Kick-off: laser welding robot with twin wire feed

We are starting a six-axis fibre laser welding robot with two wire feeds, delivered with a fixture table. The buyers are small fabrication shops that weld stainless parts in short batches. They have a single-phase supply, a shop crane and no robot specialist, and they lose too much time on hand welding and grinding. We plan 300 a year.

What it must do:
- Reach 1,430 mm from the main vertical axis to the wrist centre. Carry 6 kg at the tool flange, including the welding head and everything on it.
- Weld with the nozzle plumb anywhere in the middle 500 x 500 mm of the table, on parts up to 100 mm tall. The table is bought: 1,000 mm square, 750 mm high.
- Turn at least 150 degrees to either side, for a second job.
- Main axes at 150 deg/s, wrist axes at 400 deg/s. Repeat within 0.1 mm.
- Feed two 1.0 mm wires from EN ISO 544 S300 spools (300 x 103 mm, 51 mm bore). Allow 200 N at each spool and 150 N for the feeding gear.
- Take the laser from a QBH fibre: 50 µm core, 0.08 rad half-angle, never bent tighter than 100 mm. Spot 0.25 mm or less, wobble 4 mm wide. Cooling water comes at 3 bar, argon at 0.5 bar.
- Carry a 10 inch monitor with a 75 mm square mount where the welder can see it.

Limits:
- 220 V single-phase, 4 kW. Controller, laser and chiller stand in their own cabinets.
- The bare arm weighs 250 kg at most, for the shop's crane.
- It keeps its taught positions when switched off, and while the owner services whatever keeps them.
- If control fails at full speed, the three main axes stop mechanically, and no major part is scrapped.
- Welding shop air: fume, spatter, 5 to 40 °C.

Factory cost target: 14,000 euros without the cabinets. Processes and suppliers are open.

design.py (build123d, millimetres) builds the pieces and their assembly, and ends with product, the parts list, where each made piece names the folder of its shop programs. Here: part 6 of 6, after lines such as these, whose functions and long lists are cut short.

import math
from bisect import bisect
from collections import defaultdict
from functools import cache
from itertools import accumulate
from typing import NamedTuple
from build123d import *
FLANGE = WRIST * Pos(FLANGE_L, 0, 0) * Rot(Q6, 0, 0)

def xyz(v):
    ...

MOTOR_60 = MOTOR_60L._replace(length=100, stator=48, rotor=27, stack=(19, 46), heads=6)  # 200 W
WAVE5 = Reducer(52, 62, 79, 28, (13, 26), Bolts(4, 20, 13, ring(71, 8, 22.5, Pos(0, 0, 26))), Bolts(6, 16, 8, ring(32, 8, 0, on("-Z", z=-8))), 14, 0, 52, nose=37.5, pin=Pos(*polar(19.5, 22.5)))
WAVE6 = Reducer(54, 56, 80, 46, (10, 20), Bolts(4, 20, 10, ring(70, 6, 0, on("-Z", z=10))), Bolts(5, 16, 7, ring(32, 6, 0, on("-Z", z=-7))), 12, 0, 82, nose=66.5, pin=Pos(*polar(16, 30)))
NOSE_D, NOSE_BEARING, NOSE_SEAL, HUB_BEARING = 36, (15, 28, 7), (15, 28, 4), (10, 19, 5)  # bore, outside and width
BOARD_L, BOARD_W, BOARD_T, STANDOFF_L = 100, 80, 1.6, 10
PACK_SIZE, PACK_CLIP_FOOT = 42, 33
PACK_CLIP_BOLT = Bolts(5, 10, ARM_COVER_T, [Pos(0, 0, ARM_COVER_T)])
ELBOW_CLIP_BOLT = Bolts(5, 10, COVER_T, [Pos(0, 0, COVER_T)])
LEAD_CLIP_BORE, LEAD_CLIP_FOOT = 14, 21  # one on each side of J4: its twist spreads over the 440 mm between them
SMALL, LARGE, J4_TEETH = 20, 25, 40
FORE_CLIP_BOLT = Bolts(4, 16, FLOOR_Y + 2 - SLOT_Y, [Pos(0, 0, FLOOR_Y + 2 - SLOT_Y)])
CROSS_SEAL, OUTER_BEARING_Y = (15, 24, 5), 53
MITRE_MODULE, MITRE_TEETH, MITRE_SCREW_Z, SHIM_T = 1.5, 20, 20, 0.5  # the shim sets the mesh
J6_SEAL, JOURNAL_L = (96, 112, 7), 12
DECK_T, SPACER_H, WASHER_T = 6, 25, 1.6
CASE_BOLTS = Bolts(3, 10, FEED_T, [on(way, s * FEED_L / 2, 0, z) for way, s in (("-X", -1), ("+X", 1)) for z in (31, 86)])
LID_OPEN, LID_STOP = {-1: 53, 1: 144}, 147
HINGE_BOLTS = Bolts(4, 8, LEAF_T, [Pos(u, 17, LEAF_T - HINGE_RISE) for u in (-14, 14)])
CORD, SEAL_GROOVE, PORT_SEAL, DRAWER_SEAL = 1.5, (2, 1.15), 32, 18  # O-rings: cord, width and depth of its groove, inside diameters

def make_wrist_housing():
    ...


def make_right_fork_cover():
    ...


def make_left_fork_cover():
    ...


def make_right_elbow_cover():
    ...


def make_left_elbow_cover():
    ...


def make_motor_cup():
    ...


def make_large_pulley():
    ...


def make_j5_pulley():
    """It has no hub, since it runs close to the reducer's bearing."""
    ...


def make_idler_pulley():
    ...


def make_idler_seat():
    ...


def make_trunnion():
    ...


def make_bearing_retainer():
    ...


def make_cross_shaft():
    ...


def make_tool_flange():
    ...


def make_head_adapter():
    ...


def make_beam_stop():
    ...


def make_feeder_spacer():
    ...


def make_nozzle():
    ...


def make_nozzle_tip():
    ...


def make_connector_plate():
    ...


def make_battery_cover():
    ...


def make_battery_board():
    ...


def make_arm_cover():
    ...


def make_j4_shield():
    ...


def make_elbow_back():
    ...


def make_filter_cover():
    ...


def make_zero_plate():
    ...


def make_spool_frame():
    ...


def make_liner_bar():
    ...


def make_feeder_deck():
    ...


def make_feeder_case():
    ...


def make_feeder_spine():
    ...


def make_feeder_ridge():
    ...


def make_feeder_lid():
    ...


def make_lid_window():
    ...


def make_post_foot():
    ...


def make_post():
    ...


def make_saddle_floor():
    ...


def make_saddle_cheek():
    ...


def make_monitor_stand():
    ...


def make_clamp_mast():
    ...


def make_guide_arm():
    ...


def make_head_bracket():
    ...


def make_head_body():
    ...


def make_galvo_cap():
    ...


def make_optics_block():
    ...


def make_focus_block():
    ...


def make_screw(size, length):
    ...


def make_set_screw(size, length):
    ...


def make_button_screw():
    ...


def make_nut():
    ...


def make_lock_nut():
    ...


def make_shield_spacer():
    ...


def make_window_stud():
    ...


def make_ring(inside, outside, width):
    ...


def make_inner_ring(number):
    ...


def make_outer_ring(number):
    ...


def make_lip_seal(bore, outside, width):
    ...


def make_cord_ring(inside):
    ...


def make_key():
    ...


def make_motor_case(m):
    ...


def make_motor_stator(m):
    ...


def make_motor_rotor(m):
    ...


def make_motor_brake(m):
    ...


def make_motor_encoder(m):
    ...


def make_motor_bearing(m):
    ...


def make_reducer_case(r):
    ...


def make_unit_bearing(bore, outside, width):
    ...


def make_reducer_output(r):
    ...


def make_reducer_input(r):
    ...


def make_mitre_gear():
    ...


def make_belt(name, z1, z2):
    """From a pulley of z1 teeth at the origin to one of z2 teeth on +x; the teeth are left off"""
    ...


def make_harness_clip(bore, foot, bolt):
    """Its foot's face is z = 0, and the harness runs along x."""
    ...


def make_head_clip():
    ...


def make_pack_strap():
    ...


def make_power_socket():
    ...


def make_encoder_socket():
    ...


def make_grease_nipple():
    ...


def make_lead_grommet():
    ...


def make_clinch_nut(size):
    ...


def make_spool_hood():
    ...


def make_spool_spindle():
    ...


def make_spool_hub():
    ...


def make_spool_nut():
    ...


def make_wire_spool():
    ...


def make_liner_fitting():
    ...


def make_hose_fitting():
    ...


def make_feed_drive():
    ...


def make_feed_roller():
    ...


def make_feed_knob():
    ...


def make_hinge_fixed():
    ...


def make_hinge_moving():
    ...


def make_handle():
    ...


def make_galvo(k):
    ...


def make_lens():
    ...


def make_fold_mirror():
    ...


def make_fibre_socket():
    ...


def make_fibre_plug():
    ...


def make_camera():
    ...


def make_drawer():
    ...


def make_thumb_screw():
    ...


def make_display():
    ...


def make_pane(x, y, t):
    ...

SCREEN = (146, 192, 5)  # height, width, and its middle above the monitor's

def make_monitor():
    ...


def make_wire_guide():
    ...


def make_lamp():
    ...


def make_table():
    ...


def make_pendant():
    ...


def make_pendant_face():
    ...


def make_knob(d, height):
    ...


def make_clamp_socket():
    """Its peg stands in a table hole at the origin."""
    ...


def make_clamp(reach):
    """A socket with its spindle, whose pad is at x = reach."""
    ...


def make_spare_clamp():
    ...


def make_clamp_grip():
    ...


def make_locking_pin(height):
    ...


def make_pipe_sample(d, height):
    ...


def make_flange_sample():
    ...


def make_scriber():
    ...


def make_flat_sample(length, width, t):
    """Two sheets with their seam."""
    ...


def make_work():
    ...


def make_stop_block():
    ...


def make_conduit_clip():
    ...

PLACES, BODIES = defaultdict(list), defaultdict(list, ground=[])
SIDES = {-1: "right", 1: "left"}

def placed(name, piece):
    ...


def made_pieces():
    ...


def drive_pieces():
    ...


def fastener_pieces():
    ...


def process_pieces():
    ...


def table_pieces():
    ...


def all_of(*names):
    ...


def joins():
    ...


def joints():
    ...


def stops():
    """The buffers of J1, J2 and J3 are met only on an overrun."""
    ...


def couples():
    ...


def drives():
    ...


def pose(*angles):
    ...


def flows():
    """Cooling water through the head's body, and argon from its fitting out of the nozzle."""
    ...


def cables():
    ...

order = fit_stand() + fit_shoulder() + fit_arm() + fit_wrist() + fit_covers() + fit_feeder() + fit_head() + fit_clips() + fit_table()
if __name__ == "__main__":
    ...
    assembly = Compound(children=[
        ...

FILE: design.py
        *placed("J5 reducer case", make_reducer_case(WAVE5)),  # J5 reducer case
        *placed("J5 reducer output", make_reducer_output(WAVE5)),  # J5 reducer output
        *placed("J5 reducer input", make_reducer_input(WAVE5)),  # J5 reducer input
        *placed("J5 input bearing", make_unit_bearing(*NOSE_BEARING)),  # J5 input bearing
        *placed("J5 input seal", make_lip_seal(*NOSE_SEAL)),  # J5 input seal
        *placed("J5 hub bearing", make_unit_bearing(*HUB_BEARING)),  # J5 hub bearing
        *placed("Wrist housing", make_wrist_housing()),  # Wrist housing
        *placed("J6 reducer case", make_reducer_case(WAVE6)),  # J6 reducer case
        *placed("J6 reducer output", make_reducer_output(WAVE6)),  # J6 reducer output
        *placed("J6 reducer input", make_reducer_input(WAVE6)),  # J6 reducer input
        *placed("J6 input bearing", make_unit_bearing(*NOSE_BEARING)),  # J6 input bearing
        *placed("J6 input seal", make_lip_seal(*NOSE_SEAL)),  # J6 input seal
        *placed("J6 hub bearing", make_unit_bearing(*HUB_BEARING)),  # J6 hub bearing
        *placed("Shield spacer", make_shield_spacer()),  # Shield spacer
        *placed("J4 shield", make_j4_shield()),  # J4 shield
        *placed("Lead clip", make_harness_clip(LEAD_CLIP_BORE, LEAD_CLIP_FOOT, FORE_CLIP_BOLT)),  # Lead clip
        *placed("Mitre gear", make_mitre_gear()),  # Mitre gear
        *placed("Shim", make_ring(12, 18, SHIM_T)),  # Shim
        *placed("Trunnion", make_trunnion()),  # Trunnion
        *placed("Bearing 6802 inner", make_inner_ring(6802)),  # Bearing 6802 inner
        *placed("Bearing 6802 outer", make_outer_ring(6802)),  # Bearing 6802 outer
        *placed("Cross shaft", make_cross_shaft()),  # Cross shaft
        *placed("Cross shaft seal", make_lip_seal(*CROSS_SEAL)),  # Cross shaft seal
        *placed("Key", make_key()),  # Key
        *placed("Bearing retainer", make_bearing_retainer()),  # Bearing retainer
        *placed("Large pulley", make_large_pulley()),  # Large pulley
        *placed("J5 pulley", make_j5_pulley()),  # J5 pulley
        *placed("Idler pulley", make_idler_pulley()),  # Idler pulley
        *placed("Bearing 6800 inner", make_inner_ring(6800)),  # Bearing 6800 inner
        *placed("Bearing 6800 outer", make_outer_ring(6800)),  # Bearing 6800 outer
        *placed("Idler seat", make_idler_seat()),  # Idler seat
        *placed("Idler washer", make_ring(4.3, 12, 1)),  # Idler washer
        *placed("Idler screw", make_button_screw()),  # Idler screw
        *placed("Wrist motor case", make_motor_case(MOTOR_60)),  # Wrist motor case
        *placed("Wrist motor stator", make_motor_stator(MOTOR_60)),  # Wrist motor stator
        *placed("Wrist motor brake", make_motor_brake(MOTOR_60)),  # Wrist motor brake
        *placed("Wrist motor encoder", make_motor_encoder(MOTOR_60)),  # Wrist motor encoder
        *placed("Wrist motor bearing", make_motor_bearing(MOTOR_60)),  # Wrist motor bearing
        *placed("Wrist motor rotor", make_motor_rotor(MOTOR_60)),  # Wrist motor rotor
        *placed("J5 belt", make_belt("J5", LARGE, SMALL)),  # J5 belt
        *placed("J6 wrist belt", make_belt("J6 wrist", LARGE, SMALL)),  # J6 wrist belt
        *placed("J6 motor belt", make_belt("J6 motor", SMALL, SMALL)),  # J6 motor belt
        *placed("J6 lip seal", make_lip_seal(*J6_SEAL)),  # J6 lip seal
        *placed("Tool flange", make_tool_flange()),  # Tool flange
        *placed("Connector plate", make_connector_plate()),  # Connector plate
        *placed("Standoff", make_ring(3, 4.2, STANDOFF_L)),  # Standoff
        *placed("Clinch nut M5", make_clinch_nut(5)),  # Clinch nut M5
        *placed("Clinch nut M4", make_clinch_nut(4)),  # Clinch nut M4
        *placed("Battery board", make_battery_board()),  # Battery board
        *placed("Harness socket", make_power_socket()),  # Harness socket
        *placed("Encoder socket", make_encoder_socket()),  # Encoder socket
        *placed("Grease nipple", make_grease_nipple()),  # Grease nipple
        *placed("Battery cover", make_battery_cover()),  # Battery cover
        *placed("Arm cover", make_arm_cover()),  # Arm cover
        *placed("Pack clip", make_harness_clip(PACK_SIZE + 4, PACK_CLIP_FOOT, PACK_CLIP_BOLT)),  # Pack clip
        *placed("Right fork cover", make_right_fork_cover()),  # Right fork cover
        *placed("Right elbow cover", make_right_elbow_cover()),  # Right elbow cover
        *placed("Elbow clip", make_harness_clip(PACK_SIZE, PACK_CLIP_FOOT, ELBOW_CLIP_BOLT)),  # Elbow clip
        *placed("Left fork cover", make_left_fork_cover()),  # Left fork cover
        *placed("Left elbow cover", make_left_elbow_cover()),  # Left elbow cover
        *placed("J3 motor cup", make_motor_cup()),  # J3 motor cup
        *placed("Elbow back plate", make_elbow_back()),  # Elbow back plate
        *placed("Zero plate", make_zero_plate()),  # Zero plate
        *placed("Spool frame", make_spool_frame()),  # Spool frame
        *placed("Liner bar", make_liner_bar()),  # Liner bar
        *placed("Liner fitting", make_liner_fitting()),  # Liner fitting
        *placed("Spool hood", make_spool_hood()),  # Spool hood
        *placed("Spool spindle", make_spool_spindle()),  # Spool spindle
        *placed("Spool hub", make_spool_hub()),  # Spool hub
        *placed("Wire spool", make_wire_spool()),  # Wire spool
        *placed("Spool nut", make_spool_nut()),  # Spool nut
        *placed("Feeder case", make_feeder_case()),  # Feeder case
        *placed("Feeder spine", make_feeder_spine()),  # Feeder spine
        *placed("Case screw", make_screw(3, CASE_BOLTS.length)),  # Case screw
        *placed("Feeder ridge", make_feeder_ridge()),  # Feeder ridge
        *placed("Lead grommet", make_lead_grommet()),  # Lead grommet
        *placed("Feeder deck", make_feeder_deck()),  # Feeder deck
        *placed("Feeder spacer", make_feeder_spacer()),  # Feeder spacer
        *placed("Washer M6", make_ring(6.4, 12, WASHER_T)),  # Washer M6
        *placed("Nut M8", make_nut()),  # Nut M8
        *placed("Feed drive", make_feed_drive()),  # Feed drive
        *placed("Feed roller", make_feed_roller()),  # Feed roller
        *placed("Feed knob", make_feed_knob()),  # Feed knob
        *placed("Feeder lid", make_feeder_lid()),  # Feeder lid
        *placed("Window stud", make_window_stud()),  # Window stud
        *placed("Lid window", make_lid_window()),  # Lid window
        *placed("Lock nut M3", make_lock_nut()),  # Lock nut M3
        *placed("Lid handle", make_handle()),  # Lid handle
        *placed("Hinge leaf", make_hinge_fixed()),  # Hinge leaf
        *placed("Hinge knuckle", make_hinge_moving()),  # Hinge knuckle
        *placed("Hinge screw", make_screw(4, HINGE_BOLTS.length)),  # Hinge screw
        *placed("Post foot", make_post_foot()),  # Post foot
        *placed("Post", make_post()),  # Post
        *placed("Saddle floor", make_saddle_floor()),  # Saddle floor
        *placed("Saddle cheek", make_saddle_cheek()),  # Saddle cheek
        *placed("Pack strap", make_pack_strap()),  # Pack strap
        *placed("Head adapter", make_head_adapter()),  # Head adapter
        *placed("Head bracket", make_head_bracket()),  # Head bracket
        *placed("Head body", make_head_body()),  # Head body
        *placed("Beam stop", make_beam_stop()),  # Beam stop
        *placed("Port seal", make_cord_ring(PORT_SEAL)),  # Port seal
        *placed("Galvo X", make_galvo(0)),  # Galvo X
        *placed("Galvo cap", make_galvo_cap()),  # Galvo cap
        *placed("Galvo Y", make_galvo(1)),  # Galvo Y
        *placed("Collimator lens", make_lens()),  # Collimator lens
        *placed("Fold mirror", make_fold_mirror()),  # Fold mirror
        *placed("Optics block", make_optics_block()),  # Optics block
        *placed("Set screw M3x5", make_set_screw(3, 5)),  # Set screw M3x5
        *placed("Filter cover", make_filter_cover()),  # Filter cover
        *placed("Focus lens", make_lens()),  # Focus lens
        *placed("Focus block", make_focus_block()),  # Focus block
        *placed("Cover glass drawer", make_drawer()),  # Cover glass drawer
        *placed("Drawer seal", make_cord_ring(DRAWER_SEAL)),  # Drawer seal
        *placed("Thumb screw", make_thumb_screw()),  # Thumb screw
        *placed("Nozzle", make_nozzle()),  # Nozzle
        *placed("Nozzle tip", make_nozzle_tip()),  # Nozzle tip
        *placed("Hose fitting", make_hose_fitting()),  # Hose fitting
        *placed("Set screw M6x6", make_set_screw(6, 6)),  # Set screw M6x6
        *placed("Head display", make_display()),  # Head display
        *placed("Head display glass", make_pane(22, 36, 0.8)),  # Head display glass
        *placed("Fibre socket", make_fibre_socket()),  # Fibre socket
        *placed("Camera", make_camera()),  # Camera
        *placed("Guide arm", make_guide_arm()),  # Guide arm
        *placed("Wire guide", make_wire_guide()),  # Wire guide
        *placed("Monitor", make_monitor()),  # Monitor
        *placed("Monitor screen", make_pane(*SCREEN[:2], 1)),  # Monitor screen
        *placed("Monitor stand", make_monitor_stand()),  # Monitor stand
        *placed("Clamp mast", make_clamp_mast()),  # Clamp mast
        *placed("Lamp", make_lamp()),  # Lamp
        *placed("Fibre plug", make_fibre_plug()),  # Fibre plug
        *placed("Head clip", make_head_clip()),  # Head clip
        *placed("Table", make_table()),  # Table
        *placed("Pendant", make_pendant()),  # Pendant
        *placed("Pendant face", make_pendant_face()),  # Pendant face
        *placed("Pendant screen", make_pane(184, 116, 1)),  # Pendant screen
        *placed("Stop button", make_knob(32, 26)),  # Stop button
        *placed("Pendant knob", make_knob(36, 20)),  # Pendant knob
        *placed("Workpiece", make_work()),  # Workpiece
        *placed("Stop block", make_stop_block()),  # Stop block
        *placed("Long clamp", make_clamp(142)),  # Long clamp
        *placed("Long clamp grip", make_clamp_grip()),  # Long clamp grip
        *placed("Short clamp", make_clamp(82)),  # Short clamp
        *placed("Short clamp grip", make_clamp_grip()),  # Short clamp grip
        *placed("Spare clamp", make_spare_clamp()),  # Spare clamp
        *placed("Spare clamp grip", make_clamp_grip()),  # Spare clamp grip
        *placed("Tall pin", make_locking_pin(38)),  # Tall pin
        *placed("Short pin", make_locking_pin(22)),  # Short pin
        *placed("Wide pipe sample", make_pipe_sample(56, 80)),  # Wide pipe sample
        *placed("Pipe sample", make_pipe_sample(48, 72)),  # Pipe sample
        *placed("Flange sample", make_flange_sample()),  # Flange sample
        *placed("Clamp socket", make_clamp_socket()),  # Clamp socket
        *placed("Strip sample", make_flat_sample(185, 14, 3)),  # Strip sample
        *placed("Plate sample", make_flat_sample(90, 50, 8)),  # Plate sample
        *placed("Scriber", make_scriber()),  # Scriber
        *placed("Conduit clip", make_conduit_clip()),  # Conduit clip
        *placed("Screw M3x6", make_screw(3, 6)),  # Screw M3x6
        *placed("Screw M3x8", make_screw(3, 8)),  # Screw M3x8
        *placed("Screw M3x25", make_screw(3, 25)),  # Screw M3x25
        *placed("Screw M4x8", make_screw(4, 8)),  # Screw M4x8
        *placed("Screw M4x10", make_screw(4, 10)),  # Screw M4x10
        *placed("Screw M4x12", make_screw(4, 12)),  # Screw M4x12
        *placed("Screw M4x16", make_screw(4, 16)),  # Screw M4x16
        *placed("Screw M4x20", make_screw(4, 20)),  # Screw M4x20
        *placed("Screw M4x50", make_screw(4, 50)),  # Screw M4x50
        *placed("Screw M5x6", make_screw(5, 6)),  # Screw M5x6
        *placed("Screw M5x10", make_screw(5, 10)),  # Screw M5x10
        *placed("Screw M5x12", make_screw(5, 12)),  # Screw M5x12
        *placed("Screw M5x16", make_screw(5, 16)),  # Screw M5x16
        *placed("Screw M5x20", make_screw(5, 20)),  # Screw M5x20
        *placed("Screw M6x16", make_screw(6, 16)),  # Screw M6x16
        *placed("Screw M6x20", make_screw(6, 20)),  # Screw M6x20
        *placed("Screw M6x30", make_screw(6, 30)),  # Screw M6x30
        *placed("Screw M6x35", make_screw(6, 35)),  # Screw M6x35
        *placed("Screw M6x40", make_screw(6, 40)),  # Screw M6x40
        *placed("Screw M6x50", make_screw(6, 50)),  # Screw M6x50
        *placed("Screw M6x60", make_screw(6, 60)),  # Screw M6x60
        *placed("Screw M8x20", make_screw(8, 20)),  # Screw M8x20
        *placed("Screw M8x25", make_screw(8, 25)),  # Screw M8x25
        *placed("Screw M8x30", make_screw(8, 30)),  # Screw M8x30
        *placed("Screw M10x35", make_screw(10, 35)),  # Screw M10x35
        *placed("Screw M10x40", make_screw(10, 40)),  # Screw M10x40
        *placed("Screw M12x30", make_screw(12, 30)),  # Screw M12x30
        *placed("Screw M16x40", make_screw(16, 40)),  # Screw M16x40
    ])
    product = {
        "name": "Six-axis fibre laser welding robot with wire feeder and fixture table",
        "yearly": 300,
        "pieces": made_pieces() | drive_pieces() | fastener_pieces() | process_pieces() | table_pieces(),
        "bodies": dict(BODIES),
        "joins": joins(),
        "joints": joints(),
        "couples": couples(),
        "drives": drives(),
        "stops": stops(),
        "tools": [{"on": "Tool flange-1", "at": xyz(FLANGE.position), "payload_kg": 6}],
        # Supply, from the controller's cabinet through the base's two sockets, which differ in size and gender (upper: power, lower: encoders):
        #   220 V three-phase from six servo drives, each on its motor's power lead: J1 and J2 10 A (30 A peak) and J3 5.7 A (14 A) on the nine 40 A contacts;
        #     J4 2.6 A (8 A), J5 and J6 1.6 A (5 A) on nine of the 24 contacts of 10 A
        #   24 V 4 A from the cabinet's brake relays, on twelve more of these: one pair in each power lead (J1 and J2 0.9 A, J3 0.5 A, J4 to J6 0.3 A)
        #   5 V 0.2 A, RS-485 and screen from each drive, on 30 of the encoder socket's 42 contacts: that motor's encoder lead
        #   3.6 V 0.1 mA for each encoder from the battery board's two cells, 17 Ah, which are changed one at a time: six twin leads that join the encoder leads behind their socket
        #   protective earth: from the power socket's frame to lugs on the connector plate, the base and the lower arm, and in each power lead to its motor
        # Through the hose pack, from the laser's cabinet:
        #   +-15 V 3 A and an RS-485 command lead for the wobble driver behind the display, which has a lead to each galvo for its coil and position sensor
        #   12 V 1.2 A for monitor, camera and lamp; 24 V 3 A for each wire drive
        #   the fibre with its interlock pair, cooling water in and out, argon
        # Each rail has its fuse or breaker in its cabinet; each lithium cell has its diode and resistor on the board.
        # The pendant's cable carries 24 V 0.4 A and both channels of its stop button, which cut the drives, set the brakes and block the laser.
        "cables": cables(),
        "order": order,
        "show": [
            {"move": pose(-1, -28, 21, -54, 17, 66) | {f"{side} lid": -LID_OPEN[s] for s, side in SIDES.items()}, "seconds": 1.2},
            {"move": pose(38, -19, 10, 49, 25, -65), "seconds": 1.2},
            {"move": pose(-1.7, -8, -2, 1, 8, -2), "seconds": 1},
            {"move": pose(-1.7, -3.2, 6.9, 1.8, -3.7, -3.3), "seconds": 0.5},
            {"light": True, "seconds": 0.2},
            {"move": pose(-1.3, 5.9, -7, 0.9, 1.1, -1.8) | {"right roller": -360, "left roller": 360, "right spool": -56, "left spool": 56}, "seconds": 1.6, "steady": True},
            {"move": pose(-1.3, 3.3, -20, 0, 17, 0), "seconds": 0.6},
        ],
        "spec": {"grams": 1000 * (170 + 80 + 22 + 9 + 6 + 350), "volts": 220, "watts": 4000, "flows": flows(), "mates": [["Monitor stand-1", "VESA 75"]],
                 "loads": [{"on": "Feeder case-1", "newtons": 150, "way": [0, 0, -1]}, *[{"on": spindle, "newtons": 200, "way": [0, 0, -1]} for spindle in all_of("Spool spindle")]]},
        "stands": False,
        "mounted": ["Riser foot-1", "Table-1"],  # the riser is anchored to the floor; the table only stands on its feet
    }
